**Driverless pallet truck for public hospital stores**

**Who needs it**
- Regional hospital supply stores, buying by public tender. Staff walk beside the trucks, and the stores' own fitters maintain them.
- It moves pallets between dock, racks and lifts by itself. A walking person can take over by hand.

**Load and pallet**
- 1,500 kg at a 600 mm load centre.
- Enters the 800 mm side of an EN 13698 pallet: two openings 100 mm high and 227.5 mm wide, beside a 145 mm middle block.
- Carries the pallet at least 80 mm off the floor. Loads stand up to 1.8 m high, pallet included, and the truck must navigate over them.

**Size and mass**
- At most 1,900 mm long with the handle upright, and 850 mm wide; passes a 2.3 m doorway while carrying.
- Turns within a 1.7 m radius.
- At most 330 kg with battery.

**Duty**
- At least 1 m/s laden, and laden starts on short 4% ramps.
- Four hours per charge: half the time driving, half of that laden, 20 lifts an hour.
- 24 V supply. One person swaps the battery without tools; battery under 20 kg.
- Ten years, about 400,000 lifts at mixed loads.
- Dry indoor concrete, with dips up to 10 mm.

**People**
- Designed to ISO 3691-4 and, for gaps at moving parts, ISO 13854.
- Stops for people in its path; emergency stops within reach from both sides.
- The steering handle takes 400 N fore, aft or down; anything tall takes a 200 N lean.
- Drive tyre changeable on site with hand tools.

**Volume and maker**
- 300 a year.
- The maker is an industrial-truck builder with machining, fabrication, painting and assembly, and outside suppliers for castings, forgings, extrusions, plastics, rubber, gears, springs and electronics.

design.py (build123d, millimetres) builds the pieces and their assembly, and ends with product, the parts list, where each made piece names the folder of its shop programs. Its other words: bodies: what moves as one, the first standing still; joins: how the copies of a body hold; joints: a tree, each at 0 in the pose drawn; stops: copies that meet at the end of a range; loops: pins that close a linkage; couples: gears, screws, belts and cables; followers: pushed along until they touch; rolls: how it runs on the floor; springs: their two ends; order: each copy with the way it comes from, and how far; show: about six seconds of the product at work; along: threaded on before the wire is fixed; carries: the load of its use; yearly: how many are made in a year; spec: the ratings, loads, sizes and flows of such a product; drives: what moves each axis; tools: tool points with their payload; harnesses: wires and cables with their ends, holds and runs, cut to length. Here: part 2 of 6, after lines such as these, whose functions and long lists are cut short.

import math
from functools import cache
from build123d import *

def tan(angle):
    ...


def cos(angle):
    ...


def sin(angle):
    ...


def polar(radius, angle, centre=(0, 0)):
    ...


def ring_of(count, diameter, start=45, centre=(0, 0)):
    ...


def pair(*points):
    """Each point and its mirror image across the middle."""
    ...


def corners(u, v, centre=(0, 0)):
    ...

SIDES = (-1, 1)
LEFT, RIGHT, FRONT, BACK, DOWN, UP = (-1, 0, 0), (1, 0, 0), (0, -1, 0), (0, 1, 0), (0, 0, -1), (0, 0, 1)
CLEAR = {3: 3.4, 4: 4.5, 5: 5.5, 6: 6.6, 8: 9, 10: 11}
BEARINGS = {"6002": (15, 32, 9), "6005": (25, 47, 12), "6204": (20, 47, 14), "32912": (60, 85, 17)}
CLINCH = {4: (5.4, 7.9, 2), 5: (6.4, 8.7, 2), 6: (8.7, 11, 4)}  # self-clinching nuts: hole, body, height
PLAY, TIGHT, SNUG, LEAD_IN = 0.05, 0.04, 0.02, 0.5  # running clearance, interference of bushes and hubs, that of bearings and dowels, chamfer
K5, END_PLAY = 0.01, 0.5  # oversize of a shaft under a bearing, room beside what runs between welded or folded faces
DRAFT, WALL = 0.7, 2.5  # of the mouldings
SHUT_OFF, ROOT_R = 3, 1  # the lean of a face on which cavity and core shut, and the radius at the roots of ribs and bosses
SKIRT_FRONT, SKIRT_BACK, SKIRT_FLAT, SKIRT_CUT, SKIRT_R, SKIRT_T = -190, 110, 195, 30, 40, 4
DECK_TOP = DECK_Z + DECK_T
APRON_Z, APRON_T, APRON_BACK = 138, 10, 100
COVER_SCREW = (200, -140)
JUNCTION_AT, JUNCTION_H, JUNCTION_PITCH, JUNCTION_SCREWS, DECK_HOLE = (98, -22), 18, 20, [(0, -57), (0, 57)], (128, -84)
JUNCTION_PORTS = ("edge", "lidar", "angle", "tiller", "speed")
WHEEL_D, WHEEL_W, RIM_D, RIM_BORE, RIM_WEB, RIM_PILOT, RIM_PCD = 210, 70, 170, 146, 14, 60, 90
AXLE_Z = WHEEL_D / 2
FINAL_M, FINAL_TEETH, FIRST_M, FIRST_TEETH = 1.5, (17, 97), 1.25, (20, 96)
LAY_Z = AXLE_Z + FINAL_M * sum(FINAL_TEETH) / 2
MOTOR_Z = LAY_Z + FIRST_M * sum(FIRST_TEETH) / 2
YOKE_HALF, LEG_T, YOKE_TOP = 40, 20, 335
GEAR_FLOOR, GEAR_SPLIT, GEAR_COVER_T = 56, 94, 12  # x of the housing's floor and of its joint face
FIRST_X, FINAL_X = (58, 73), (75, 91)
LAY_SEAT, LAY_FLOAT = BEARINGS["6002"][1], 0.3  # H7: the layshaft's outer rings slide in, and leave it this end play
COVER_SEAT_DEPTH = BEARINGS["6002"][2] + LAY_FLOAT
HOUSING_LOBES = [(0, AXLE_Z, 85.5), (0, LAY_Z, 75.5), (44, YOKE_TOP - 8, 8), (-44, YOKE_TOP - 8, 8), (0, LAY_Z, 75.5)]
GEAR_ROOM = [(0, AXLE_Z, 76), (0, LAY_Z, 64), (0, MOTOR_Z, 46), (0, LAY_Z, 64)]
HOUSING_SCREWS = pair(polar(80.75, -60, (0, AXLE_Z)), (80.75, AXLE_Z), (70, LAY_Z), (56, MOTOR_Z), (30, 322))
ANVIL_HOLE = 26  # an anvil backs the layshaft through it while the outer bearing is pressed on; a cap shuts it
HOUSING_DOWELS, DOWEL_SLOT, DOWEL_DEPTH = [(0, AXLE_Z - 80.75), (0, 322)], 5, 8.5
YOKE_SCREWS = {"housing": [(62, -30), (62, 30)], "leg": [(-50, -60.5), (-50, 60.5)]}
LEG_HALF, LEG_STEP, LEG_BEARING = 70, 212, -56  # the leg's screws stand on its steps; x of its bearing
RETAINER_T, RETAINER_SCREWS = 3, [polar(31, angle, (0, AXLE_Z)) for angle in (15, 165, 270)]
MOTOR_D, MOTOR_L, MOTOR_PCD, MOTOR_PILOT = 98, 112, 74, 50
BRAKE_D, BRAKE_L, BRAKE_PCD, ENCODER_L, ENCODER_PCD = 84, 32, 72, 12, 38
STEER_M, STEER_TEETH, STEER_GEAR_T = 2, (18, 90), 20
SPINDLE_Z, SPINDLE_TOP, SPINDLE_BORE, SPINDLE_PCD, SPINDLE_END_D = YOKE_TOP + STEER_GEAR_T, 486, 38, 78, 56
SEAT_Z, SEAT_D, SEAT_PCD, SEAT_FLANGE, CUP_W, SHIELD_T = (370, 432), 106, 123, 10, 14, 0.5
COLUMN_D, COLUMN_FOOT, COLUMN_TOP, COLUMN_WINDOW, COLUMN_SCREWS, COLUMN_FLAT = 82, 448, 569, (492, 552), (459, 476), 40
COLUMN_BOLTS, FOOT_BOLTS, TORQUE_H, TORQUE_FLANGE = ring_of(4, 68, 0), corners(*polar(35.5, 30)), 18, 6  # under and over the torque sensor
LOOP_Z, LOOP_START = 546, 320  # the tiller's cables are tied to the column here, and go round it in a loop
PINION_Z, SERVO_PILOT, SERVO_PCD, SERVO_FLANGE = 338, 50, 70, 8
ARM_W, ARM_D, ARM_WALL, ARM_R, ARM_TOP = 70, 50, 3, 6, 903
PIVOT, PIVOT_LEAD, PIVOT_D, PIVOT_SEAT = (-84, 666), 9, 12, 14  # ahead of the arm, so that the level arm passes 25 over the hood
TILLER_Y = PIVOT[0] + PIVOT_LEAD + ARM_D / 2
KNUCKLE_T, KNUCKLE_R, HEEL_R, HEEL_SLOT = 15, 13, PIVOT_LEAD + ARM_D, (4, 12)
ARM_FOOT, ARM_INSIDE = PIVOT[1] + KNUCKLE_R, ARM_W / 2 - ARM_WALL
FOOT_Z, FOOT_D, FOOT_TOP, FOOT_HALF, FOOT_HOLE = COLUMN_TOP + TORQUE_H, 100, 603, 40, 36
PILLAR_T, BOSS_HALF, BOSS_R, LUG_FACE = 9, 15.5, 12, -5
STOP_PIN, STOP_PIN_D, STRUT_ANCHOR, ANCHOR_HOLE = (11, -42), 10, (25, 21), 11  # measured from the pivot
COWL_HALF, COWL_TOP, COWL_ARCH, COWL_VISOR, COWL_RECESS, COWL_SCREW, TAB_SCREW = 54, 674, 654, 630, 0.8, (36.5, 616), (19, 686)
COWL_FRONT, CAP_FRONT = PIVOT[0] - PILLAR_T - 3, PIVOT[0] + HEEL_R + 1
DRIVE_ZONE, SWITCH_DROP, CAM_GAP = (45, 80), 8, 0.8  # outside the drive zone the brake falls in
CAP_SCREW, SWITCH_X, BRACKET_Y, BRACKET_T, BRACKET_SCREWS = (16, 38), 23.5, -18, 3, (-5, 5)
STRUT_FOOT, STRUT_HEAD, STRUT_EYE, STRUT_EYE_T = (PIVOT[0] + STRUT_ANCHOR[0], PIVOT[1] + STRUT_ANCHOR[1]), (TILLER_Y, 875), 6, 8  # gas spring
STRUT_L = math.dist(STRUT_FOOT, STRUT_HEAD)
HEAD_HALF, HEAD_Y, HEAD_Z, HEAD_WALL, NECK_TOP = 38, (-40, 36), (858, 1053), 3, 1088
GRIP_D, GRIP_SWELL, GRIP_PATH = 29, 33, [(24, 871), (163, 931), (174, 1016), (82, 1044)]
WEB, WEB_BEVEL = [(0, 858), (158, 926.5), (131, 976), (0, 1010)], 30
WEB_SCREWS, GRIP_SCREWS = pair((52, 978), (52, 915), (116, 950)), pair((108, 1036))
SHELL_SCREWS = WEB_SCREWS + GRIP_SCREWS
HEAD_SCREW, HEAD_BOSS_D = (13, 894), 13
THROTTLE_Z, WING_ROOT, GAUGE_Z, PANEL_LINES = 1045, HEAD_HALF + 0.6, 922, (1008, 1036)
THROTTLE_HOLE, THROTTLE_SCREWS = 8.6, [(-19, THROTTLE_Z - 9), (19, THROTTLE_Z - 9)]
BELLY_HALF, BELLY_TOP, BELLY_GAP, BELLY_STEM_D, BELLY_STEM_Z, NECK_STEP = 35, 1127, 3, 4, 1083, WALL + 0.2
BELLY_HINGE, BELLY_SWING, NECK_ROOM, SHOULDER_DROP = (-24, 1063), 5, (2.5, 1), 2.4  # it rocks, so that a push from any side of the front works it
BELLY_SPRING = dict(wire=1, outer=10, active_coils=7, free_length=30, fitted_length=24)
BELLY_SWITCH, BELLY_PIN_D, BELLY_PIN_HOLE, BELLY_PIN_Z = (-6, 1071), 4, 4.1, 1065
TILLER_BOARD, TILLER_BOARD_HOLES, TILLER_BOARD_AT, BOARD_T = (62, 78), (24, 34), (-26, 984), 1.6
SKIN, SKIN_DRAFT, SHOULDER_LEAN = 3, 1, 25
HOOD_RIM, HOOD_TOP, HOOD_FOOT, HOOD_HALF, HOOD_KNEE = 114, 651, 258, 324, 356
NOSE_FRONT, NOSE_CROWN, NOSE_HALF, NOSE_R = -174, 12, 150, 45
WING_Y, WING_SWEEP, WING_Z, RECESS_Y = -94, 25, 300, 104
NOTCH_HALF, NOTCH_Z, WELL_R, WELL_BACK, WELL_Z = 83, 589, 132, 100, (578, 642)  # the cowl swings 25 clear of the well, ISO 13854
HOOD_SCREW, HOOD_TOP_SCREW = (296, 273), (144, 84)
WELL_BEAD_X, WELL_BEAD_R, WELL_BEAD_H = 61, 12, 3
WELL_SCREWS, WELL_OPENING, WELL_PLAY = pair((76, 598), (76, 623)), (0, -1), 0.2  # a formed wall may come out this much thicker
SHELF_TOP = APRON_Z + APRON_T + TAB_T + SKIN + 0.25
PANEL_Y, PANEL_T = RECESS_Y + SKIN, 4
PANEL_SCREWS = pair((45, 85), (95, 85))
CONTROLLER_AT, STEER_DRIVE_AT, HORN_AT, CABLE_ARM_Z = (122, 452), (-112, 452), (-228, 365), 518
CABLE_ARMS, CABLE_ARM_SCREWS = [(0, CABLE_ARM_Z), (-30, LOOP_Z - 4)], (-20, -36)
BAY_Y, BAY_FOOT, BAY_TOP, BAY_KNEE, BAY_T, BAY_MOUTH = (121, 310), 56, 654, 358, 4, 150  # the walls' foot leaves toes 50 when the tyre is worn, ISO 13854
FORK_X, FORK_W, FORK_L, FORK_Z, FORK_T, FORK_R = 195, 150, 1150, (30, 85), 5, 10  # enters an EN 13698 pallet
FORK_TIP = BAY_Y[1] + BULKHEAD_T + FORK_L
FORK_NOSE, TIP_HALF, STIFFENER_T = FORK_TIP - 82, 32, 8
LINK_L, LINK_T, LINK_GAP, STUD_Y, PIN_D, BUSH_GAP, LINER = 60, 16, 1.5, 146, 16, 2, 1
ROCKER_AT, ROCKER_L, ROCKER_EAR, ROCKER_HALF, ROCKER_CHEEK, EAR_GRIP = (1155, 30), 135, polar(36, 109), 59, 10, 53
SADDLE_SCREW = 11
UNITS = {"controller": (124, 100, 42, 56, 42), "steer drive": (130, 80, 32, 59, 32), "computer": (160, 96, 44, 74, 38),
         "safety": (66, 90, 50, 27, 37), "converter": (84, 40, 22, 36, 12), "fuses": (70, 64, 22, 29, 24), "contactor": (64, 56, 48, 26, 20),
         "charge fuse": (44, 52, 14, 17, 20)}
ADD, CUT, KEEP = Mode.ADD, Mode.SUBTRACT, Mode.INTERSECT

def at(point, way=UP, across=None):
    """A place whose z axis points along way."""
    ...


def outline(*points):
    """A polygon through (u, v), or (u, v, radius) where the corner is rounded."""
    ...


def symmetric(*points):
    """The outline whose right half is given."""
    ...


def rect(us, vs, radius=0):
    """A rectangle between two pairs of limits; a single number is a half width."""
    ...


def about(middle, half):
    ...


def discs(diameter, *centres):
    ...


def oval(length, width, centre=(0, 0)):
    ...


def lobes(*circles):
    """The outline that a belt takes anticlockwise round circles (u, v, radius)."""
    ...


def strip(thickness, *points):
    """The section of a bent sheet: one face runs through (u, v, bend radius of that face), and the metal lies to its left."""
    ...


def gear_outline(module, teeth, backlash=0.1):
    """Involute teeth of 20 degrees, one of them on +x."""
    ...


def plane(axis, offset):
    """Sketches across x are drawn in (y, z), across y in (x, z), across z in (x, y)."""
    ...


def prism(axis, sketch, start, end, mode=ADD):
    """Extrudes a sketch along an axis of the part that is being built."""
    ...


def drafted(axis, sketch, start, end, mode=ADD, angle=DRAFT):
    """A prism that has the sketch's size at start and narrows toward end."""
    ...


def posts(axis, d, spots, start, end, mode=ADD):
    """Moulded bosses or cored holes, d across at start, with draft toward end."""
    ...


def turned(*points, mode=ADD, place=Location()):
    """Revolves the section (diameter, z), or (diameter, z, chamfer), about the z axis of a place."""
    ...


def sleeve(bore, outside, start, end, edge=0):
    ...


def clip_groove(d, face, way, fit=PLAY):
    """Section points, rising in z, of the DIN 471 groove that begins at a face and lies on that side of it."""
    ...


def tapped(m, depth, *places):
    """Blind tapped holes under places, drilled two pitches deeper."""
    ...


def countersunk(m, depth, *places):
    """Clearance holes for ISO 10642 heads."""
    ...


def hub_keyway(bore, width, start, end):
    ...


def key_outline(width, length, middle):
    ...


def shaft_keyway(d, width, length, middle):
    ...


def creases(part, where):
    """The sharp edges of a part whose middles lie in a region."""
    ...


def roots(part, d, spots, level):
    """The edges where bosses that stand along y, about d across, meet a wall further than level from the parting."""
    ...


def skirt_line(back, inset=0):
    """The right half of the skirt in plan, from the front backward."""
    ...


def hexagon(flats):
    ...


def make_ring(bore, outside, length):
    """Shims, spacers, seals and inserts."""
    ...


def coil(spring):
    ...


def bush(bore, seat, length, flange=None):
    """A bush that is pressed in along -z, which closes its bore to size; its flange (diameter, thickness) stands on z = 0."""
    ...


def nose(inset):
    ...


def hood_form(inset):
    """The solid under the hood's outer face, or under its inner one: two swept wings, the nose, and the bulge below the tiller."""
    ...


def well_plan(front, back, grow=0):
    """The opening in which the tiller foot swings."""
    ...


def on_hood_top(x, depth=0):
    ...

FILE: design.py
def make_hood():
    with BuildPart() as part:
        add(hood_form(0))
        add(hood_form(SKIN), mode=CUT)
        prism("z", rect(400, (-300, HOOD_RIM)), HOOD_FOOT, 700, KEEP)
        prism("z", well_plan(-250, 150), NOTCH_Z, 700, CUT)
        prism("y", discs(7, *pair(HOOD_SCREW)), 90, 120, CUT)
        for side in SIDES:
            extrude(on_hood_top(side * HOOD_TOP_SCREW[0], 8) * discs(7), 10, mode=CUT)
    return part.part


def on_shelf(x, depth=0):
    return Pos(x, COVER_SCREW[1], SHELF_TOP) * Rot(SKIN_DRAFT + 0.2, 0, 0) * Pos(0, 0, -depth)


@cache
def cover_form(inset):
    """The solid under the lower cover: the nose, the recessed wings, and a shelf that lies inside the skirt."""
    with BuildPart() as form:
        prism("z", rect(340, (RECESS_Y + inset, 140)), 100, 680)
        nose(inset)
        fillet(creases(form.part, lambda p: 140 < abs(p.X) < 200 and 101 < p.Z < 679 and p.Y < 120), 12 + inset)
        extrude(on_shelf(0, inset) * rect(340, (-80, 275)), -40)
        fillet(creases(form.part, lambda p: abs(p.Z - SHELF_TOP) < 8 and abs(p.X) < 330 and -200 < p.Y < 120), 5 + inset)
        front, corner, back = skirt_line(130, SKIRT_T + 1 + inset)
        prism("z", symmetric(front, (*polar(-6, SKIRT_CUT, corner), corner[2]), back), APRON_Z - 14, 280, KEEP)
        fillet(creases(form.part, lambda p: p.Y < 125 and APRON_Z + 12 < p.Z < 270), 5 - inset)
        prism("x", outline((130, APRON_Z - 14), (130, 280), (-200, 266), (-200, APRON_Z)), -340, 340, KEEP)
    return form.part


def make_lower_cover():
    with BuildPart() as part:
        add(cover_form(0))
        add(cover_form(SKIN), mode=CUT)
        prism("z", rect(400, (-300, HOOD_RIM)), APRON_Z + APRON_T + 1, HOOD_FOOT - 1, KEEP)
        extrude(on_shelf(0, 5) * discs(7, *pair((COVER_SCREW[0], 0))), 8, mode=CUT)
    return part.part


def well_form(grow):
    """The solid inside the well's inner face, or inside its outer one; two upright beads stiffen its back."""
    bead_y, bead_d = PANEL_Y - SKIN + WELL_BEAD_R - WELL_BEAD_H, 2 * (WELL_BEAD_R - grow)
    with BuildPart() as form:
        drafted("z", well_plan(NOSE_FRONT - 20, PANEL_Y - SKIN, grow + 6 * tan(SKIN_DRAFT)), WELL_Z[1] + 6, WELL_Z[0] + SKIN - grow, angle=SKIN_DRAFT)
        for side in SIDES:
            extrude(at((side * WELL_BEAD_X, bead_y, WELL_Z[1]), (0, sin(SKIN_DRAFT), cos(SKIN_DRAFT))) * discs(bead_d), 80, both=True, mode=CUT)
        fillet(creases(form.part, lambda p: p.Y > WELL_BACK and abs(abs(p.X) - WELL_BEAD_X) < WELL_BEAD_R and WELL_Z[0] + 10 < p.Z < WELL_Z[1]), 6 + grow)
        fillet(form.faces().sort_by(Axis.Z)[0].edges(), 4 + grow)
    return form.part


def well_seat():
    """The well leans by its draft: its back lies flat on the panel, and its floor drains forward."""
    edge = Pos(0, PANEL_Y, WELL_Z[1])
    return Pos(0, -WELL_PLAY, 0) * edge * Rot(SKIN_DRAFT, 0, 0) * edge.inverse()


def make_tiller_well():
    """Its open front ends close behind the hood's nose, so that no finger passes between them."""
    with BuildPart() as part:
        add(well_form(SKIN))
        add(well_form(0), mode=CUT)
        prism("z", rect(200, (NOSE_FRONT + 8, PANEL_Y + 1)), *WELL_Z, KEEP)
        prism("z", discs(COLUMN_D + 4, WELL_OPENING), *WELL_Z, CUT)
        prism("y", discs(CLEAR[4], *WELL_SCREWS), 95, PANEL_Y, CUT)
    return part.part


# ---------------------------------------------------------------- electrical panel and boxed units
def unit_screws(kind, centre=(0, 0)):
    return corners(*UNITS[kind][3:], centre)


def make_panel():
    back, crown = PANEL_Y + PANEL_T, HOOD_TOP - SKIN
    with BuildPart() as part:
        prism("y", symmetric((180, 390, 6), (180, 262, 3), (310, 262, 6), (310, 345, 10), (272, 410, 10), (200, 430, 10), (200, 560, 10), (160, 632)), PANEL_Y, back)
        prism("x", strip(PANEL_T, (74, DECK_TOP), (back, DECK_TOP, 9), (back, 400)), -110, 110)
        for side in SIDES:
            prism("x", strip(PANEL_T, (back, 620), (back, crown - (HOOD_RIM - back) * tan(SKIN_DRAFT), 9), (72, crown - (HOOD_RIM - 72) * tan(SKIN_DRAFT))), side * 124, side * 153)
            extrude(on_hood_top(side * HOOD_TOP_SCREW[0], 10) * discs(CLINCH[6][0]), 10, mode=CUT)
        fixings = [*unit_screws("controller", CONTROLLER_AT), *unit_screws("steer drive", STEER_DRIVE_AT), *WELL_SCREWS, *ring_of(2, 62, 0, HORN_AT),
                   *[(x, z + drop) for x, z in CABLE_ARMS for drop in CABLE_ARM_SCREWS]]
        prism("y", discs(4, *fixings), PANEL_Y, back, CUT)
        prism("y", discs(CLINCH[6][0], *pair(HOOD_SCREW)), PANEL_Y, back, CUT)
        prism("z", discs(7, *PANEL_SCREWS), DECK_TOP, DECK_TOP + PANEL_T, CUT)
    return part.part


def make_cable_arm():
    """Holds the cables where they leave the steering column."""
    with BuildPart() as part:
        prism("x", strip(2, (0, -44), (0, 0, 4), (-48, 0)), -8, 8)
        prism("y", discs(CLEAR[4], *[(0, drop) for drop in CABLE_ARM_SCREWS]), -2, 0, CUT)
    return part.part


def terminal_posts(spots, face):
    prism("z", discs(12, *spots), face, face + 3)
    prism("z", discs(6, *spots), face + 3, face + 12)


def make_unit(kind, studs=(), sockets=(), fins=0):
    """A boxed unit on its base plate, with terminal posts (x, y) on its face and sockets in its upper side."""
    width, height, depth = UNITS[kind][:3]
    with BuildPart() as part:
        prism("z", rect(width / 2, height / 2, 3), 0, 3)
        prism("z", rect(width / 2 - 12, height / 2, 3), 3, depth)
        prism("z", discs(CLEAR[4], *unit_screws(kind)), 0, 3, CUT)
        if studs:
            terminal_posts(studs, depth)
        for x, wide, high, row in sockets:
            prism("y", rect(about(x, wide / 2 + 2), about(depth / 2 + row, 7)), height / 2, height / 2 + 2)
            prism("y", rect(about(x, wide / 2), about(depth / 2 + row, high / 2)), height / 2 - 6, height / 2 + 2, CUT)
        for k in range(fins):
            prism("y", rect(about((k - (fins - 1) / 2) * 9, 3), (depth - 6, depth)), -height / 2, height / 2, CUT)
    return part.part


def junction_port(name):
    return 0, (JUNCTION_PORTS.index(name) - 2) * JUNCTION_PITCH


def make_junction_box():
    """It gathers the drive frame's safety sensors into one trunk to the safety controller."""
    ports = [junction_port(name) for name in JUNCTION_PORTS]
    with BuildPart() as part:
        prism("z", rect(15, 64, 5), 0, JUNCTION_H)
        prism("z", discs(14, *ports), JUNCTION_H, JUNCTION_H + 2)
        prism("z", discs(8, *ports), JUNCTION_H - 5, JUNCTION_H + 2, CUT)
        prism("z", discs(CLEAR[4], *JUNCTION_SCREWS), 0, JUNCTION_H, CUT)
        prism("z", discs(8, *JUNCTION_SCREWS), 3, JUNCTION_H, CUT)
    return part.part


def make_horn():
    with BuildPart() as part:
        prism("z", oval(74, 14), 0, 3)
        turned((0, 0), (48, 0), (48, 26, 3), (14, 26), (10, 20), (0, 20))
        prism("z", discs(CLEAR[4], *ring_of(2, 62, 0)), 0, 3, CUT)
    return part.part


# ---------------------------------------------------------------- drive unit
# Round pieces are drawn along z, which is the truck's x.
def dowel_hole(d, place):
    turned((0, 0), (d, 0), (d, DOWEL_DEPTH), (3.8, DOWEL_DEPTH), (3.8, DOWEL_DEPTH + 1), (0, DOWEL_DEPTH + 2.1), mode=CUT, place=place)


def make_gear_housing():
    with BuildPart() as part:
        prism("x", lobes(*HOUSING_LOBES), YOKE_HALF, GEAR_SPLIT)
        prism("x", lobes(*GEAR_ROOM), GEAR_FLOOR, GEAR_SPLIT, CUT)
        turned((0, YOKE_HALF), (40, YOKE_HALF), (40, 44), (47 - SNUG, 44), (47 - SNUG, GEAR_FLOOR - LEAD_IN), (48, GEAR_FLOOR), (0, GEAR_FLOOR), mode=CUT, place=at((0, 0, AXLE_Z), RIGHT))
        turned((0, YOKE_HALF), (ANVIL_HOLE, YOKE_HALF), (ANVIL_HOLE, 47), (LAY_SEAT, 47), (LAY_SEAT, GEAR_FLOOR - LEAD_IN), (33, GEAR_FLOOR), (0, GEAR_FLOOR), mode=CUT, place=at((0, 0, LAY_Z), RIGHT))
        prism("x", discs(MOTOR_PILOT, (0, MOTOR_Z)), YOKE_HALF, GEAR_FLOOR, CUT)
        countersunk(6, 16, *[at((GEAR_FLOOR, y, z), RIGHT) for y, z in ring_of(4, MOTOR_PCD, centre=(0, MOTOR_Z))])
        tapped(4, 10, *[at((GEAR_SPLIT, y, z), RIGHT) for y, z in HOUSING_SCREWS])
        tapped(5, 11, *[at((GEAR_FLOOR, y, z), RIGHT) for y, z in RETAINER_SCREWS])
        for y, z in HOUSING_DOWELS:
            dowel_hole(4 - SNUG, at((GEAR_SPLIT, y, z), LEFT))
        tapped(10, 19, *[at((x, y, YOKE_TOP)) for x, y in YOKE_SCREWS["housing"]])
    return part.part


def dowel_slot():
    return key_outline(4, DOWEL_SLOT, HOUSING_DOWELS[1][1])


def make_gear_cover():
    """The lower dowel places it; the upper one stands in a slot, and only keeps it from turning."""
    with BuildPart() as part:
        prism("x", lobes(*HOUSING_LOBES), 0, GEAR_COVER_T)
        turned((0, 0), (33, 0), (LAY_SEAT, LEAD_IN), (LAY_SEAT, COVER_SEAT_DEPTH), (26, COVER_SEAT_DEPTH), (26, 10), (0, 10), mode=CUT, place=at((0, 0, LAY_Z), RIGHT))
        prism("x", discs(40, (0, AXLE_Z)), 0, 4, CUT)
        countersunk(4, GEAR_COVER_T, *[at((GEAR_COVER_T, y, z), RIGHT) for y, z in HOUSING_SCREWS])
        dowel_hole(4, at((0, *HOUSING_DOWELS[0]), RIGHT))
        prism("x", dowel_slot(), 0, DOWEL_DEPTH, CUT)
    return part.part


def make_bearing_retainer():
    """Holds the axle's fixed bearing in the housing; it is open under the first gear."""
    with BuildPart() as part:
        prism("x", discs(76, (0, AXLE_Z)) - discs(42, (0, AXLE_Z)), 0, RETAINER_T)
        prism("x", discs(128, (0, LAY_Z)) + rect(15, (AXLE_Z, LAY_Z)), 0, RETAINER_T, CUT)
        prism("x", discs(CLEAR[5], *RETAINER_SCREWS), 0, RETAINER_T, CUT)
    return part.part


def leg_outline():
    return symmetric((38, AXLE_Z - 38, 36), (38, LEG_STEP, 12), (LEG_HALF, LEG_STEP), (LEG_HALF, YOKE_TOP))


def leg_mouth():
    return key_outline(MOTOR_D + 4, 2 * (MOTOR_D + 4), MOTOR_Z + MOTOR_D / 2 + 2)


def make_yoke_leg():
    """Unscrewed from below, it slides off its floating bearing and past the motor's leads, and frees the wheel."""
    outer = -YOKE_HALF - LEG_T
    with BuildPart() as part:
        prism("x", leg_outline() - leg_mouth(), outer, -YOKE_HALF)
        turned((0, 0), (48, 0), (47, LEAD_IN), (47, LEG_T), (0, LEG_T), mode=CUT, place=at((-YOKE_HALF, 0, AXLE_Z), LEFT))
        prism("z", discs(CLEAR[10], *YOKE_SCREWS["leg"]), LEG_STEP, YOKE_TOP, CUT)
    return part.part


AXLE_KEYS = [(30, 8, 50, 0), (25, 8, 32, 74)]  # shaft, width, length, middle
LAY_KEY = (20, 6, 14, 65)


def make_axle():
    with BuildPart() as part:
        turned((0, LEG_BEARING - 5), (25 + K5, LEG_BEARING - 5, 1), *clip_groove(25, LEG_BEARING, -1, -K5), (25 + K5, LEG_BEARING + 12), (30 + TIGHT, LEG_BEARING + 12, 1),
               *clip_groove(30, -WHEEL_W / 2 - 0.1, -1, -TIGHT), (30 + TIGHT, WHEEL_W / 2),
               (35, WHEEL_W / 2), (35, 38), (30, 38), (30, 44, LEAD_IN), (25 + K5, 44), *clip_groove(25, FINAL_X[1], 1, -K5), (25 + K5, 96, 1), (0, 96))
        for key in AXLE_KEYS:
            shaft_keyway(*key)
    return part.part


def make_wheel_hub():
    half, pilot = WHEEL_W / 2, RIM_PILOT - PLAY
    with BuildPart() as part:
        turned((30, -half, 1), (56, -half, 1), (56, -RIM_WEB), (pilot, -RIM_WEB, 1), (pilot, 0), (110, 0, LEAD_IN), (110, 14, LEAD_IN), (56, 14), (56, half, 1), (30, half, 1))
        hub_keyway(30, 8, -half, half)
        prism("z", discs(8, *ring_of(6, RIM_PCD, 30)), 0, 14, CUT)
    return part.part


def make_wheel_rim():
    """It unbolts from the hub with its tyre, in the truck."""
    half = WHEEL_W / 2
    with BuildPart() as part:
        turned((RIM_BORE, -half, 1), (RIM_D, -half), (RIM_D, half), (RIM_BORE, half, 1), (RIM_BORE, 0), (RIM_PILOT, 0, 1), (RIM_PILOT, -RIM_WEB, 1), (RIM_BORE, -RIM_WEB))
        prism("z", discs(CLEAR[8], *ring_of(6, RIM_PCD, 30)), -RIM_WEB, 0, CUT)
    return part.part


def make_tyre():
    with BuildPart() as part:
        sleeve(RIM_D, WHEEL_D, -WHEEL_W / 2, WHEEL_W / 2)
        fillet(part.edges().filter_by(GeomType.CIRCLE).group_by(SortBy.RADIUS)[-1], 6)
    return part.part


def make_final_gear():
    with BuildPart() as part:
        prism("z", gear_outline(FINAL_M, FINAL_TEETH[1]), *FINAL_X)
        turned((0, GEAR_FLOOR), (31, GEAR_FLOOR), (31, GEAR_FLOOR + 1), (40, GEAR_FLOOR + 1, LEAD_IN), (40, FINAL_X[0]), (0, FINAL_X[0]))
        gear_bore(25, 8, GEAR_FLOOR, FINAL_X[1])
    return part.part


def gear_bore(d, key, start, end):
    turned((0, start), (d + 2 * LEAD_IN, start), (d, start + LEAD_IN), (d, end - LEAD_IN), (d + 2 * LEAD_IN, end), (0, end), mode=CUT)
    hub_keyway(d, key, start, end)


def make_first_gear():
    with BuildPart() as part:
        prism("z", gear_outline(FIRST_M, FIRST_TEETH[1]), *FIRST_X)
        gear_bore(20, 6, *FIRST_X)
    return part.part


def make_layshaft():
    with BuildPart() as part:
        turned((0, 47), (15 + K5, 47, LEAD_IN), (15 + K5, GEAR_FLOOR), (20 + TIGHT, GEAR_FLOOR, LEAD_IN), (20 + TIGHT, FINAL_X[1]),
               (19, FINAL_X[1]), (19, GEAR_SPLIT), (15 + K5, GEAR_SPLIT), (15 + K5, 103, LEAD_IN), (0, 103))
        prism("z", gear_outline(FINAL_M, FINAL_TEETH[0]), FIRST_X[1], FINAL_X[1] + 1)
        shaft_keyway(*LAY_KEY)
    return part.part


def make_motor_pinion():
    with BuildPart() as part:
        prism("z", gear_outline(FIRST_M, FIRST_TEETH[0]), FIRST_X[0] - 1, FIRST_X[1] + 1)
        gear_bore(12 - SNUG, 4, FIRST_X[0] - 1, FIRST_X[1] + 1)
    return part.part


MOTOR_TAIL = YOKE_HALF - MOTOR_L
BRAKE_TAIL = MOTOR_TAIL - BRAKE_L


def make_traction_stator():
    with BuildPart() as part:
        turned((16.1, MOTOR_TAIL), (MOTOR_D, MOTOR_TAIL, 2), (MOTOR_D, YOKE_HALF, 1), (MOTOR_PILOT - PLAY, YOKE_HALF), (MOTOR_PILOT - PLAY, YOKE_HALF + 3, LEAD_IN), (16.1, YOKE_HALF + 3),
               (16.1, 24), (53, 24), (53, MOTOR_TAIL + 16), (16.1, MOTOR_TAIL + 16))
        tapped(6, 12, *[at((x, y, YOKE_HALF)) for x, y in ring_of(4, MOTOR_PCD)])
        tapped(4, 10, *[at((x, y, MOTOR_TAIL), DOWN) for x, y in ring_of(3, BRAKE_PCD, 60)])
    return part.part


def make_traction_rotor():
    with BuildPart() as part:
        turned((0, BRAKE_TAIL), (12, BRAKE_TAIL), (12, MOTOR_TAIL - 1), (16, MOTOR_TAIL - 1), (16, MOTOR_TAIL + 16.2), (52, MOTOR_TAIL + 16.2), (52, 23.8), (16, 23.8),
               (16, FIRST_X[0] - 1), (12, FIRST_X[0] - 1), (12, FIRST_X[1] + 1, LEAD_IN), (0, FIRST_X[1] + 1))
        prism("x", key_outline(4, 14, 65), 4, 7.5)
        prism("z", hexagon(13), MOTOR_TAIL - 7, MOTOR_TAIL - 1)
    return part.part


def make_brake():
    with BuildPart() as part:
        turned((14, BRAKE_TAIL), (BRAKE_D, BRAKE_TAIL, 1), (BRAKE_D, MOTOR_TAIL), (62, MOTOR_TAIL), (62, MOTOR_TAIL - 7.3), (14, MOTOR_TAIL - 7.3))
        prism("z", discs(CLEAR[4], *ring_of(3, BRAKE_PCD, 60)), BRAKE_TAIL, MOTOR_TAIL, CUT)
        tapped(3, 6, *[at((x, y, BRAKE_TAIL), DOWN) for x, y in ring_of(2, ENCODER_PCD, 90)])
    return part.part


def make_brake_disc():
    with BuildPart() as part:
        prism("z", discs(60), MOTOR_TAIL - 7, MOTOR_TAIL - 1)
        prism("z", hexagon(13), MOTOR_TAIL - 7, MOTOR_TAIL - 1, CUT)
    return part.part


def make_motor_encoder():
    with BuildPart() as part:
        turned((0, -ENCODER_L), (48, -ENCODER_L, 1), (48, 0), (12, 0), (12, -4.5), (0, -4.5))
        prism("z", discs(CLEAR[3], *ring_of(2, ENCODER_PCD, 90)), -ENCODER_L, 0, CUT)
    return part.part


def make_magnet():
    with BuildPart() as part:
        prism("z", discs(6), 0, 3)
    return part.part


# ---------------------------------------------------------------- steering
CROWN_SADDLE = at((-67, 0, 0), DOWN, RIGHT)


def make_steering_gear():
    """It is also the crown of the wheel's yoke."""
    with BuildPart() as part:
        prism("z", gear_outline(STEER_M, STEER_TEETH[1]), 4, STEER_GEAR_T)
        prism("z", discs(174), 0, 4)
        turned((0, 0), (54, 0), (50, 2), (50, STEER_GEAR_T - LEAD_IN), (51, STEER_GEAR_T), (0, STEER_GEAR_T), mode=CUT)
        countersunk(10, STEER_GEAR_T, *[at((x, y, 0), DOWN) for x, y in ring_of(4, SPINDLE_PCD)])
        countersunk(10, STEER_GEAR_T, *[at((x, y, STEER_GEAR_T)) for x, y in YOKE_SCREWS["housing"]])
        prism("z", discs(10, *YOKE_SCREWS["leg"]), 0, STEER_GEAR_T, CUT)
        tapped(4, 10, CROWN_SADDLE * Pos(-SADDLE_SCREW, 0))
    return part.part

def make_spindle():
    """The lower cone is pressed on; the upper one slides, and is set by a nut on the M60 x 2 thread."""
    flange, shoulder, relief = SPINDLE_Z + 12, SEAT_Z[0] - SHIELD_T, SEAT_Z[1] - 1
    with BuildPart() as part:
        turned((SPINDLE_BORE, SPINDLE_Z - 5, 2), (50 - PLAY, SPINDLE_Z - 5, LEAD_IN), (50 - PLAY, SPINDLE_Z), (98, SPINDLE_Z, LEAD_IN), (98, flange, LEAD_IN), (66, flange), (66, shoulder),
               (60 + K5, shoulder), (60 + K5, shoulder + 18), (60, shoulder + 19), (60, relief - 4), (57, relief - 4), (57, relief), (60, relief), (60, COLUMN_FOOT, 1),
               (SPINDLE_END_D - PLAY, COLUMN_FOOT), (SPINDLE_END_D - PLAY, SPINDLE_TOP, 1), (SPINDLE_BORE, SPINDLE_TOP, 2))
        prism("z", discs(10, *ring_of(4, SPINDLE_PCD)), SPINDLE_Z, flange, CUT)
        prism("y", discs(8, *[(0, z) for z in COLUMN_SCREWS]), -31, -10, CUT)
    return part.part


def make_bearing_seat():
    (low, high), bore, depth = SEAT_Z, BEARINGS["32912"][1] - SNUG, BEARINGS["32912"][2]
    with BuildPart() as part:
        turned((bore, low, LEAD_IN), (SEAT_D, low, 1), (SEAT_D, DECK_TOP), (139, DECK_TOP, LEAD_IN), (139, DECK_TOP + SEAT_FLANGE, LEAD_IN), (SEAT_D, DECK_TOP + SEAT_FLANGE), (SEAT_D, high, LEAD_IN),
               (bore, high, LEAD_IN), (bore, high - depth), (78, high - depth), (78, low + depth), (bore, low + depth))
        prism("z", discs(CLEAR[8], *ring_of(6, SEAT_PCD, 15)), DECK_TOP, DECK_TOP + SEAT_FLANGE, CUT)
    return part.part


def make_steering_column():
    """Open to the back, so that the cables leave from the steering axis at any angle."""
    with BuildPart() as part:
        turned((SPINDLE_END_D, COLUMN_FOOT, LEAD_IN), (COLUMN_D, COLUMN_FOOT, LEAD_IN), (COLUMN_D, COLUMN_TOP, LEAD_IN), (54, COLUMN_TOP, LEAD_IN), (54, SPINDLE_TOP + 2), (SPINDLE_END_D, SPINDLE_TOP + 2))
        prism("x", rect((-14, 70), COLUMN_WINDOW, 12), -50, 50, CUT)
        prism("x", rect((-50, -COLUMN_FLAT), (COLUMN_FOOT, SPINDLE_TOP)), -20, 20, CUT)
        prism("y", discs(8.2, *[(0, z) for z in COLUMN_SCREWS]), -50, -20, CUT)
        for z in about(LOOP_Z, 7):  # a cable tie passes through these
            extrude(at((0, 0, z), (*polar(1, LOOP_START), 0)) * discs(5.5), COLUMN_D, mode=CUT)
        tapped(6, 12, *[at((x, y, COLUMN_TOP)) for x, y in COLUMN_BOLTS])
    return part.part


def make_torque_sensor():
    """A hollow flange between column and tiller foot; the steering servo follows the hand's effort that it reads."""
    with BuildPart() as part:
        turned((40, 0, 2), (COLUMN_D, 0, LEAD_IN), (COLUMN_D, TORQUE_FLANGE), (56, TORQUE_FLANGE), (56, TORQUE_FLANGE + 1), (COLUMN_D, TORQUE_FLANGE + 1), (COLUMN_D, TORQUE_H, LEAD_IN), (40, TORQUE_H, 1))
        prism("z", discs(CLEAR[6], *COLUMN_BOLTS), 0, TORQUE_FLANGE, CUT)
        prism("z", discs(11, *COLUMN_BOLTS) + discs(6, *FOOT_BOLTS), TORQUE_FLANGE, TORQUE_H, CUT)
    return part.part


def make_steering_pinion():
    with BuildPart() as part:
        prism("z", gear_outline(STEER_M, STEER_TEETH[0]), 0, 18)
        turned((0, 18), (29, 18), (29, 30, LEAD_IN), (0, 30))
        gear_bore(14, 5, 0, 30)
        prism("y", discs(5, (0, 24)), 0, 20, CUT)
    return part.part


def servo_flange():
    prism("z", rect(31, 31, 5), 0, SERVO_FLANGE)
    turned((0, -3), (SERVO_PILOT, -3, LEAD_IN), (SERVO_PILOT, 0), (0, 0))
    prism("z", discs(CLEAR[5], *ring_of(4, SERVO_PCD)), 0, SERVO_FLANGE, CUT)


def servo_bore():
    turned((0, -3), (17.1, -3), (17.1, 10), (30.2, 10), (30.2, 20.2), (0, 20.2), mode=CUT)


def make_steering_servo():
    with BuildPart() as part:
        servo_flange()
        turned((0, SERVO_FLANGE), (58, SERVO_FLANGE), (58, 66, 2), (0, 66))
        prism("z", rect(20, 20, 5), 66, 150)
        servo_bore()
    return part.part


def make_angle_encoder():
    with BuildPart() as part:
        servo_flange()
        turned((0, SERVO_FLANGE), (56, SERVO_FLANGE), (56, 46, 2), (0, 46))
        servo_bore()
    return part.part


def make_output_shaft():
    low = PINION_Z - DECK_TOP
    with BuildPart() as part:
        turned((0, low), (14, low, LEAD_IN), (14, low + 30), (17, low + 30), (17, 10.1), (30, 10.1), (30, 20.1), (0, 20.1))
        prism("x", key_outline(5, 25, low + 15), 4, 9)
    return part.part


# ---------------------------------------------------------------- tiller
@cache
def foot_casting():
    """Base, a pillar between two gussets that stops the arm upright, the pivot's boss on a rib, and a lug that anchors the gas spring and stops the arm level."""
    floor, top = FOOT_TOP - PIVOT[1], -KNUCKLE_R - 1
    ledge, tip, crown = STOP_PIN[0] + STOP_PIN_D / 2, 5 - STOP_PIN[1], STRUT_ANCHOR[1] + 9
    with BuildPart() as part:
        prism("z", discs(FOOT_D) + rect(FOOT_HALF, (PIVOT[0] - PILLAR_T, 0)), FOOT_Z, FOOT_TOP)
        prism("x", Pos(PIVOT) * rect((-PILLAR_T, 0), (floor, top)), -FOOT_HALF, FOOT_HALF)
        for side in SIDES:
            prism("x", Pos(PIVOT) * outline((0, floor), (45, floor), (0, top)), side * (ARM_INSIDE + 1.5), side * FOOT_HALF)
        prism("x", Pos(PIVOT) * (discs(2 * BOSS_R) + rect((-PILLAR_T, 0), (top, 0))), -BOSS_HALF, BOSS_HALF)
        prism("x", Pos(PIVOT) * outline((0, -37), (BOSS_R, -32), (BOSS_R, 0), (0, 0)), LUG_FACE, BOSS_HALF)
        prism("x", Pos(PIVOT) * outline((0, -19), (BOSS_R, -17), (33, 4, 10), (33, ledge, 2), (tip, ledge), (tip, crown, 6), (14, crown, 4), (14, BOSS_R, 1), (0, BOSS_R)), -BOSS_HALF, LUG_FACE)
    return part.part


FOOT_SADDLES = [at((sum(HEEL_SLOT) / 2, PIVOT[0] + BOSS_R, PIVOT[1] - 9), BACK, UP), at((sum(HEEL_SLOT) / 2, -28, FOOT_TOP), UP, BACK)]  # they centre the cables in the cam's slot


def make_tiller_foot():
    with BuildPart() as part:
        add(foot_casting())
        prism("x", discs(PIVOT_D, PIVOT) + discs(5, STRUT_FOOT), -BOSS_HALF, BOSS_HALF, CUT)
        prism("z", discs(5, (BOSS_HALF / 2, PIVOT[0])), PIVOT[1], ARM_FOOT, CUT)
        countersunk(6, FOOT_TOP - FOOT_Z, *[at((x, y, FOOT_TOP)) for x, y in FOOT_BOLTS])
        prism("z", discs(4, *pair(CAP_SCREW, *[(SWITCH_X, y) for y in BRACKET_SCREWS])) + discs(FOOT_HOLE), FOOT_Z, FOOT_TOP, CUT)
        tapped(4, 10, *[place * Pos(-SADDLE_SCREW, 0) for place in FOOT_SADDLES])
        tapped(4, 8, *[at((x, PIVOT[0] - PILLAR_T, z), FRONT) for x, z in pair(COWL_SCREW)])
    return part.part


def proximity_screws(centre=(0, 0)):
    return [(centre[0], centre[1] + y) for y in (1, 9)]


def make_proximity_switch():
    with BuildPart() as part:
        prism("z", rect(5, 14, 1), 0, 6)
        countersunk(3, 6, *[at((x, y, 6)) for x, y in proximity_screws()])
    return part.part


def cap_form(inset=0):
    low, top = FOOT_Z + 1, COWL_TOP - 2 - inset
    half = [(0, low), (COWL_HALF + 1 - inset, low), (COWL_HALF - inset, top, 24 - inset), (0, top)]
    with BuildPart() as form:
        revolve(Plane.XZ * outline(*half), Axis.Z, 180)
        prism("y", symmetric(*half[1:3]), CAP_FRONT - 1, 0)
        prism("x", outline((CAP_FRONT - 1, low), (CAP_FRONT, COWL_TOP), (CAP_FRONT - 9, COWL_TOP)), -60, 60, CUT)
        if not inset:
            posts("z", 10, pair(CAP_SCREW), COWL_TOP, FOOT_TOP + SKIN, CUT)
    return form.part


def make_foot_cap():
    with BuildPart() as part:
        add(cap_form())
        with BuildPart(mode=CUT) as room:
            add(cap_form(WALL))
            posts("z", 14, pair(CAP_SCREW), COWL_TOP, FOOT_TOP, CUT)
            fillet(creases(room.part, lambda p: p.Y > 0 and p.Z > FOOT_TOP + 1), WALL / 2)
        prism("z", discs(CLEAR[4], *pair(CAP_SCREW)), FOOT_TOP, COWL_TOP, CUT)
    return part.part


def make_tiller_pin():
    with BuildPart() as part:
        turned((0, -ARM_INSIDE), (PIVOT_D - PLAY, -ARM_INSIDE, LEAD_IN), (PIVOT_D - PLAY, ARM_INSIDE, LEAD_IN), (0, ARM_INSIDE))
    return part.part


def make_pivot_bush():
    return bush(PIVOT_D, PIVOT_SEAT, KNUCKLE_T - LINER, (20, LINER))


def make_flanged_bush():
    return bush(PIN_D, 18, LINK_T, (24, LINER))


def arm_section(grow=0):
    return rect(ARM_W / 2 + grow, ARM_D / 2 + grow, ARM_R + grow)


def make_tiller_arm():
    with BuildPart() as part:
        prism("z", arm_section(), ARM_FOOT, ARM_TOP)
        prism("z", arm_section(-ARM_WALL), ARM_FOOT, ARM_TOP, CUT)
        prism("x", discs(STRUT_EYE - SNUG, (STRUT_HEAD[0] - TILLER_Y, STRUT_HEAD[1])), -40, 40, CUT)
        prism("x", discs(ANCHOR_HOLE, (STRUT_FOOT[0] - TILLER_Y, STRUT_FOOT[1])), 0, 40, CUT)  # the gas spring's screw passes here
        prism("y", discs(CLINCH[5][0], *pair(HEAD_SCREW)), -30, 30, CUT)
        prism("y", discs(5, *pair(TAB_SCREW)), -30, 0, CUT)
    return part.part


def knuckle(hole, spot):
    """A quarter disc about the pivot with a tongue in the arm; its front edge meets the foot's pillar."""
    rim, tongue = HEEL_R - ARM_WALL, (PIVOT_LEAD + ARM_R, HEEL_R - ARM_R)
    with BuildPart() as part:
        with BuildSketch(plane("x", -KNUCKLE_T / 2)):
            add([discs(2 * rim) & rect((0, rim), (-rim, 0)), discs(2 * KNUCKLE_R), rect((0, rim), (0, KNUCKLE_R)), rect(tongue, (0, 40), 5)])
        extrude(amount=KNUCKLE_T)
        prism("x", discs(PIVOT_SEAT) + discs(hole, spot), -KNUCKLE_T, KNUCKLE_T, CUT)
    return part.part


def make_left_knuckle():
    return knuckle(STOP_PIN_D - SNUG, STOP_PIN)


def make_right_knuckle():
    return knuckle(ANCHOR_HOLE, STRUT_ANCHOR)


def sector(first, last):
    return outline((0, 0), polar(2 * HEEL_R, first), polar(2 * HEEL_R, last))


def make_pivot_cam():
    """The arm's back wall goes on as this drum about the pivot, which keeps the hinge shut under the foot cap's lip at every angle.

    Two switches see its face in the drive zone only: its windows pass them before, and its end after."""
    sight = -math.degrees(math.asin(SWITCH_DROP / HEEL_R))
    with BuildPart() as part:
        prism("x", (discs(2 * HEEL_R) - discs(2 * (HEEL_R - ARM_WALL))) & sector(sight - DRIVE_ZONE[1], 0), -ARM_INSIDE, ARM_INSIDE)
        prism("x", rect((HEEL_R - ARM_WALL, HEEL_R), (0, KNUCKLE_R)), -ARM_INSIDE, ARM_INSIDE)
        for side in SIDES:
            prism("x", sector(sight - DRIVE_ZONE[0], -2), *about(side * SWITCH_X, 5.5), CUT)
        prism("x", sector(-90, -34), *HEEL_SLOT, CUT)  # for the cables
    return part.part


def make_switch_bracket():
    z = PIVOT[1] - SWITCH_DROP
    with BuildPart() as part:
        prism("x", strip(BRACKET_T, (BRACKET_Y, z + 8), (BRACKET_Y, FOOT_TOP, 2 * BRACKET_T), (BRACKET_SCREWS[1] + 6, FOOT_TOP)), -7.5, 7.5)
        prism("y", discs(8, (0, z)), BRACKET_Y, 0, CUT)
        prism("z", discs(CLEAR[4], *[(0, y) for y in BRACKET_SCREWS]), FOOT_TOP, z, CUT)
    return part.part


def make_cowl_tab():
    """The cowl's top is a piece of its own on the arm, and the knuckle turns between the two."""
    with BuildPart() as part:
        prism("y", symmetric((ARM_W / 2 - ARM_R, ARM_FOOT + 0.3), (ARM_W / 2 - ARM_R, TAB_SCREW[1] + 10, 6)), -SKIN, 0)
        prism("y", discs(CLEAR[5], *pair(TAB_SCREW)), -SKIN, 0, CUT)
    return part.part


def cowl_dome(inset=0, behind=0):
    half, front, crown = COWL_HALF + 1 - inset, COWL_FRONT + inset + behind, ARM_FOOT - inset
    corner, low = FOOT_HALF + 2 - 0.4 * inset, FOOT_TOP + 1 - inset
    with BuildPart() as form:
        drafted("y", symmetric((half, low), (half, crown - 8, 10 - inset), (30, crown)), CAP_FRONT - 1.5, front)
        prism("z", symmetric((corner, front), (corner + 20, front + 20), (corner + 20, 0)), FOOT_Z, ARM_FOOT, KEEP)
        prism("x", outline((front - 1, FOOT_Z), (0, FOOT_Z), (0, 700), (front + 20, 700), (front + 20, crown + 6), (front - 1, crown - 15)), -60, 60, KEEP)
    return form.part


def cowl_form():
    """An arch is sunk in its front, with a lip across it under the visor."""
    arch = symmetric((51, FOOT_TOP), (39, COWL_ARCH - 5, 22), (0, COWL_ARCH, 100)) - rect(60, about(COWL_VISOR + 1.5, 1.5))
    with BuildPart() as form:
        add(cowl_dome())
        with BuildPart(mode=CUT):
            prism("y", arch, COWL_FRONT, COWL_FRONT + 12)
            add(cowl_dome(behind=COWL_RECESS), mode=CUT)
    return form.part


def make_cowl():
    """It is screwed to the foot's pillar, and covers the knuckle's front and sides."""
    with BuildPart() as part:
        add(cowl_form())
        with BuildPart(mode=CUT) as room:
            add(cowl_dome(SKIN))
            fillet(creases(room.part, lambda p: p.Y < CAP_FRONT - 2 and p.Z > FOOT_TOP), SKIN / 2)
        drafted("y", rect(ARM_W / 2 + 1.9, (PIVOT[1] - 10.5, 700)), CAP_FRONT, COWL_FRONT - 1, CUT)
        prism("y", rect(27, (FOOT_Z, COWL_VISOR - 1), 5), COWL_FRONT, COWL_FRONT + SKIN, CUT)
        prism("y", discs(CLEAR[4], *pair(COWL_SCREW)), COWL_FRONT, COWL_FRONT + SKIN, CUT)
    return part.part


def strut_eye():
    prism("x", discs(13) - discs(STRUT_EYE + 0.1), -STRUT_EYE_T / 2, STRUT_EYE_T / 2)


def make_strut_rod():
    with BuildPart() as part:
        strut_eye()
        prism("z", discs(5.9), 5, STRUT_L - 45)
    return part.part


def make_strut_tube():
    with BuildPart() as part:
        strut_eye()
        turned((6, -150), (19, -150, 1), (19, -16, 1), (5.9, -16), (5.9, -5), (0, -5), (0, -35), (6, -35))
    return part.part


def make_strut_spacer():
    return make_ring(6.5, 9.5, ARM_INSIDE - STRUT_EYE_T / 2 - 0.3)


def head_block(half, radius, low, high, inset=0, chin=1):
    """A length of the head's spine, with draft to both sides of the parting; chin is how far its foot is bevelled."""
    half, front, back, radius = half - inset, HEAD_Y[0] + inset, HEAD_Y[1] - inset, radius - inset
    sole = 29 - inset / 2
    heel = low + sole * tan(SHUT_OFF)
    with BuildPart() as block:
        prism("z", symmetric((half - 0.6, front, radius), (half, 0), (half - 0.6, back, radius)), low, high)
        prism("x", outline((0, low), (sole, heel), (back + 2, low + chin), (back + 2, high - SHOULDER_DROP), (0, high), (front - 2, high - 0.6), (front - 2, low + chin), (-sole, heel)), -50, 50, KEEP)
    return block.part


def neck(top, inset):
    """It carries the belly button, and leaves its skirt room to rock."""
    half, front, back, radius = BELLY_HALF - inset, HEAD_Y[0] + inset + NECK_ROOM[0], HEAD_Y[1] - inset - NECK_ROOM[1], 12 - inset
    with BuildPart() as block:
        drafted("z", symmetric((half - 0.6, front, radius), (half, 0), (half - 0.6, back, radius)), HEAD_Z[1] - 2 * HEAD_WALL, top)
        prism("x", outline((front - 2, HEAD_Z[0]), (back + 2, HEAD_Z[0]), (back + 2, top - 0.6), (6, top), (-6, top), (front - 2, top - 0.6)), -50, 50, KEEP)
    return block.part


@cache
def head_side(inset):
    """The right loop grip with the web inside it, or the room in both."""
    with BuildPart() as part:
        with BuildSketch(Plane.XZ):
            add(outline(*[(*p, 14 * (k == 2)) for k, p in enumerate(WEB)]))
            if inset:
                offset(amount=-inset / cos(WEB_BEVEL), kind=Kind.INTERSECTION)
        extrude(amount=12 - inset, both=True, taper=WEB_BEVEL)
        with BuildLine(Plane.XZ) as path:
            FilletPolyline(*GRIP_PATH, radius=38)
        line = path.wire()
        sweep(at(line @ 0, line % 0, (line % 0).cross(Vector(BACK))) * discs(GRIP_D - 2 * inset), line)
        handle, swell, tip = at(line @ 1, -(line % 1), (line % 1).cross(Vector(BACK))), GRIP_SWELL / 2 - inset, inset - 10
        revolve(handle * (Plane.XZ * outline((0, tip), (swell, tip, 13 - inset), (swell, 42, 100), (swell - 3, 64), (0, 64))), Axis.Z.located(handle))
        if not inset:
            extrude(Plane.XZ * outline((HEAD_HALF - 2, HEAD_Z[0]), (43, HEAD_Z[0]), (54, 871), (HEAD_HALF - 2, 863)), 2, both=True, taper=2)
        split(bisect_by=Plane.YZ.offset(HEAD_HALF - 1))
    return part.part


def keep_half(way):
    split(bisect_by=Plane.XZ, keep=Keep.BOTTOM if way > 0 else Keep.TOP)


@cache
def head_form(way):
    """The outside of one shell; grips and webs are blended into the spine."""
    with BuildPart() as form:
        add(head_side(0))
        mirror(about=Plane.YZ)
        add(head_block(HEAD_HALF, 11, *HEAD_Z, chin=32))
        add(neck(NECK_TOP, NECK_STEP))
        keep_half(way)
        fillet(creases(form.part, lambda p: abs(abs(p.X) - HEAD_HALF) < 0.5 and 0.5 < abs(p.Y) < GRIP_D / 2 and HEAD_Z[0] + 1 < p.Z < THROTTLE_Z), HEAD_WALL / 2)
    return form.part


def head_room(shape, way):
    """Half of a hollow in the head, its corners rounded."""
    with BuildPart() as room:
        add(shape)
        keep_half(way)
        fillet(creases(room.part, lambda p: abs(p.Y) > 1 and (abs(p.X) < HEAD_HALF or p.Z < WEB[3][1])), HEAD_WALL / 2)
    return room.part


def stem_slot():
    return key_outline(BELLY_STEM_D + 0.8, BELLY_STEM_D + 3, 1.1)


def head_half(way):
    """One shell of the tiller head, with the bosses that hold it on the arm."""
    (low, high), skin, seat = HEAD_Z, HEAD_Y[way > 0], way * (ARM_D / 2)
    side = head_room(head_side(HEAD_WALL), way)
    add(head_form(way))
    add([side, side.mirror(Plane.YZ)], mode=CUT)
    add(head_room(head_block(HEAD_HALF, 11, low + HEAD_WALL, high - HEAD_WALL, HEAD_WALL, 29), way), mode=CUT)
    throat = neck(NECK_TOP - HEAD_WALL, NECK_STEP + HEAD_WALL).solid()
    add(throat.fillet(HEAD_WALL / 2, creases(throat, lambda p: p.Z > NECK_TOP - 2 * HEAD_WALL)), mode=CUT)
    prism("z", symmetric((ARM_W / 2 + 0.1, -ARM_D / 2 - 0.1, ARM_R), (ARM_W / 2 + 0.5, 0), (ARM_W / 2 + 0.1, ARM_D / 2 + 0.1, ARM_R)), low, ARM_TOP + 1, CUT)
    prism("z", stem_slot(), high, NECK_TOP, CUT)
    prism("x", discs(THROTTLE_HOLE, (0, THROTTLE_Z)), -HEAD_HALF, HEAD_HALF, CUT)
    prism("x", rect(BELLY_PIN_D / 2 + 0.3, (BELLY_PIN_Z - BELLY_GAP - 2, BELLY_PIN_Z + BELLY_PIN_D / 2), 1), -BELLY_HALF, BELLY_HALF, CUT)
    posts("y", HEAD_BOSS_D, pair(HEAD_SCREW), skin - 2 * way, seat)
    posts("y", 6, pair(HEAD_SCREW), seat, skin, CUT)
    countersunk(5, 5, *head_screws(way))


def head_screws(way):
    return [at((x, HEAD_Y[way > 0], z), (0, way, 0)) for x, z in pair(HEAD_SCREW)]


def front_moulding():
    floor = HEAD_Y[0] + 2
    bosses = [(6.5, 2.3, corners(*TILLER_BOARD_HOLES, (0, TILLER_BOARD_AT[1])), floor, TILLER_BOARD_AT[0]), (6.5, 2.3, THROTTLE_SCREWS, floor, -14),
              (5.5, 1.7, ring_of(2, 9.5, 0, BELLY_SWITCH), floor + NECK_STEP + NECK_ROOM[0], -3.2), (7.5, 2.8, WEB_SCREWS, -11.8, 0), (7.5, 2.8, GRIP_SCREWS, -13.8, 0)]
    with BuildPart() as part:
        head_half(-1)
        fillet(roots(part.part, HEAD_BOSS_D, pair(HEAD_SCREW), ARM_D / 2), ROOT_R)
        for d, pilot, spots, root, top in bosses:
            posts("y", d, spots, root, top)
            fillet(roots(part.part, d, spots, top), ROOT_R)
            prism("y", discs(pilot, *spots), top - 10, top, CUT)
        prism("y", rect(14, about(GAUGE_Z, 13.5), 6), HEAD_Y[0], -30, CUT)
    return part.part


def make_front_shell():
    with BuildPart() as part:
        add(front_moulding())
        prism("x", discs(BELLY_PIN_D + 0.2, BELLY_HINGE), -BELLY_HALF, BELLY_HALF, CUT)
    return part.part


def shell_wells():
    posts("y", 7.8, SHELL_SCREWS, 17, 4, CUT)


def make_rear_shell():
    with BuildPart() as part:
        head_half(1)
        posts("y", 12, WEB_SCREWS, 11.8, 0)
        posts("y", 12, GRIP_SCREWS, 13.8, 0)
        fillet(roots(part.part, HEAD_BOSS_D, pair(HEAD_SCREW), ARM_D / 2) + roots(part.part, 12, SHELL_SCREWS, 0), ROOT_R)
        shell_wells()
        prism("y", discs(3.9, *SHELL_SCREWS), 0, 4, CUT)
        prism("y", rect(8, about(GAUGE_Z + 14, 5), 2), 30, HEAD_Y[1], CUT)
    return part.part


def make_centre_panel():
    with BuildPart() as part:
        prism("y", symmetric((24, 885, 12), (28, HEAD_Z[1])), -2, 0)
        prism("y", rect(17, about(GAUGE_Z, 16.5), 9), -2, 0, CUT)
        for z in PANEL_LINES:
            prism("x", rect((-2, -1.7), about(z, 0.1)), -30, 30, CUT)
    return part.part


def make_gauge():
    with BuildPart() as part:
        prism("y", rect(16, 15.5, 8), -3, 0)
        prism("y", rect(13.8, 13.3, 6), 0, 8)
        prism("y", rect(9.5, 5.5, 1), -3, -2, CUT)
    return part.part


def make_gauge_window():
    with BuildPart() as part:
        prism("y", rect(9.5, 5.5, 1), -2.8, -2)
    return part.part


def make_keypad():
    """Lift, lower and horn."""
    with BuildPart() as part:
        prism("y", rect(24, (-14, 80), 6), 0, 1.5)
        prism("y", discs(18, *pair((12, 25))), 1.5, 3)
        prism("y", oval(36, 18, (0, 58)), 1.5, 3)
    return part.part


def belly_form(inset=0):
    with BuildPart() as form:
        drafted("z", rect(BELLY_HALF - inset, (HEAD_Y[0] + inset, HEAD_Y[1] - inset), 12 - inset), HEAD_Z[1] + BELLY_GAP, BELLY_TOP + 1)
        with Locations(Pos(0, sum(HEAD_Y) / 2, BELLY_TOP - 85) * Rot(0, 90, 0)):
            Sphere(85 - inset, mode=KEEP)
        fillet(creases(form.part, lambda p: p.Z > NECK_TOP), 10 - inset)
    return form.part


def belly_moulding():
    """Its cross-shaped stem seats the spring and presses the switch in the middle."""
    seat = NECK_TOP + BELLY_SPRING["fitted_length"]
    with BuildPart() as part:
        add(belly_form())
        add(belly_form(WALL), mode=CUT)
        with BuildPart():
            posts("z", 10.5, [(0, 0)], BELLY_TOP - 2, seat)
            posts("z", 7.5, [(0, 0)], seat, seat - 3)
            posts("z", BELLY_STEM_D, [(0, 0)], seat - 3, BELLY_STEM_Z)
            drafted("z", rect(6, 1.3) + rect(1.3, 6), BELLY_TOP - 2, BELLY_STEM_Z, KEEP)
    return part.part


def make_belly_button():
    with BuildPart() as part:
        add(belly_moulding())
        prism("x", discs(BELLY_PIN_HOLE, (0, BELLY_PIN_Z), BELLY_HINGE), -BELLY_HALF, BELLY_HALF, CUT)
    return part.part


def make_belly_pin():
    """One is the button's hinge; the other rides in a slot in each side of the neck, and holds it against its spring."""
    with BuildPart() as part:
        prism("z", discs(BELLY_PIN_D), 0.2 - BELLY_HALF, BELLY_HALF - 0.2)
    return part.part


def make_belly_spring():
    return coil(BELLY_SPRING)


def make_belly_switch():
    with BuildPart() as part:
        prism("y", rect(10, (-3, 7)), -3.2, 3.2)
        prism("z", discs(3.1, (-BELLY_SWITCH[0], 0)), 1.8, 7, CUT)
        prism("y", discs(2.4, *ring_of(2, 9.5, 0)), -4, 4, CUT)
    return part.part


def make_switch_plunger():
    with BuildPart() as part:
        prism("z", discs(3, (-BELLY_SWITCH[0], 0)), 5, BELLY_STEM_Z - BELLY_SWITCH[1])
    return part.part


def make_throttle_sensor():
    with BuildPart() as part:
        prism("y", rect(14, 14, 2), -14, 14)
        prism("y", rect(24, (-14, -4), 2), -14, -11)
        prism("y", discs(3.2, *pair((19, -9))), -14, -11, CUT)
        turned((0, -14), (8.1, -14), (8.1, -5.1), (18.2, -5.1), (18.2, 5.1), (8.1, 5.1), (8.1, 14), (0, 14), mode=CUT, place=at((0, 0, 0), RIGHT))
    return part.part


def make_throttle_shaft():
    with BuildPart() as part:
        prism("x", discs(8), -WING_ROOT, WING_ROOT)
        prism("x", discs(18), -5, 5)
        prism("x", rect(2.8, 2.8), -50, 50)
        tapped(3, 8, at((50, 0, 0), RIGHT), at((-50, 0, 0), LEFT))
    return part.part


def wing_form(inset=0):
    with BuildPart() as form:
        turned((0, WING_ROOT), (47 - 2.2 * inset, WING_ROOT), (38 - 2.2 * inset, 50 - inset / 2), (22 - inset, 59 - inset), (0, 59 - inset), place=at((0, 0, 0), RIGHT, DOWN))
        fillet(creases(form.part, lambda p: p.X > WING_ROOT + 1), 5)
        with BuildPart() as paddle:
            loft([plane("x", x) * rect(half - inset, (low + inset, high - inset), 5 - inset) for x, half, low, high in ((WING_ROOT, 8, 2, 38), (70, 6, 4, 29))], ruled=True)
            prism("y", outline((59 - inset, 0), (80, 0), (80, 40), (71 - inset, 40)), -9, 9, CUT)
            fillet(creases(paddle.part, lambda p: p.X > WING_ROOT + 1), 4 - inset)
        if not inset:
            posts("x", 7, [(0, 0)], 70, 53, CUT)
    return form.part


def make_throttle_wing():
    with BuildPart() as part:
        add(wing_form())
        with BuildPart(mode=CUT):
            add(wing_form(WALL))
            posts("x", 12, [(0, 0)], 70, WING_ROOT, CUT)
        drafted("x", rect(2.95, 2.95), WING_ROOT, 50, CUT)
        prism("x", discs(CLEAR[3]), 50, 53, CUT)
    return part.part


# ---------------------------------------------------------------- fork frame
def make_fork():
    half, (low, top), end = FORK_W / 2, FORK_Z, FORK_NOSE - 6
    flat, under = half - FORK_R - FORK_T, top - FORK_T
    with BuildPart() as part:
        prism("y", strip(FORK_T, (half, 0), (half, top, FORK_R + FORK_T), (-half, top, FORK_R + FORK_T), (-half, 0)), BAY_Y[1], end)
        y = ROCKER_AT[0]
        prism("x", outline((BAY_Y[1], low), (y - 55, low, 20), (y - 16, 11, 20), (y + 16, 11, 20), (y + 55, low, 20), (end - 90, low), (end, 44), (end, -1), (BAY_Y[1], -1)), -half, half, CUT)
        prism("z", symmetric((flat, end), (flat, FORK_NOSE), (half, FORK_NOSE), (TIP_HALF, FORK_TIP, 12)), under, top)
        prism("z", symmetric((32, y - 40, 8), (32, y + 50, 8), (50, y + 70, 8), (50, y + 185, 30)), under, top, CUT)
        for side in SIDES:
            prism("z", rect(about(side * 36, 11), about(y - 95, 15), 3), under, top, CUT)
        prism("x", discs(20, ROCKER_AT), -half, half, CUT)
        countersunk(4, FORK_T, *[at((side * 10, FORK_TIP - 20, top)) for side in SIDES])
    return part.part
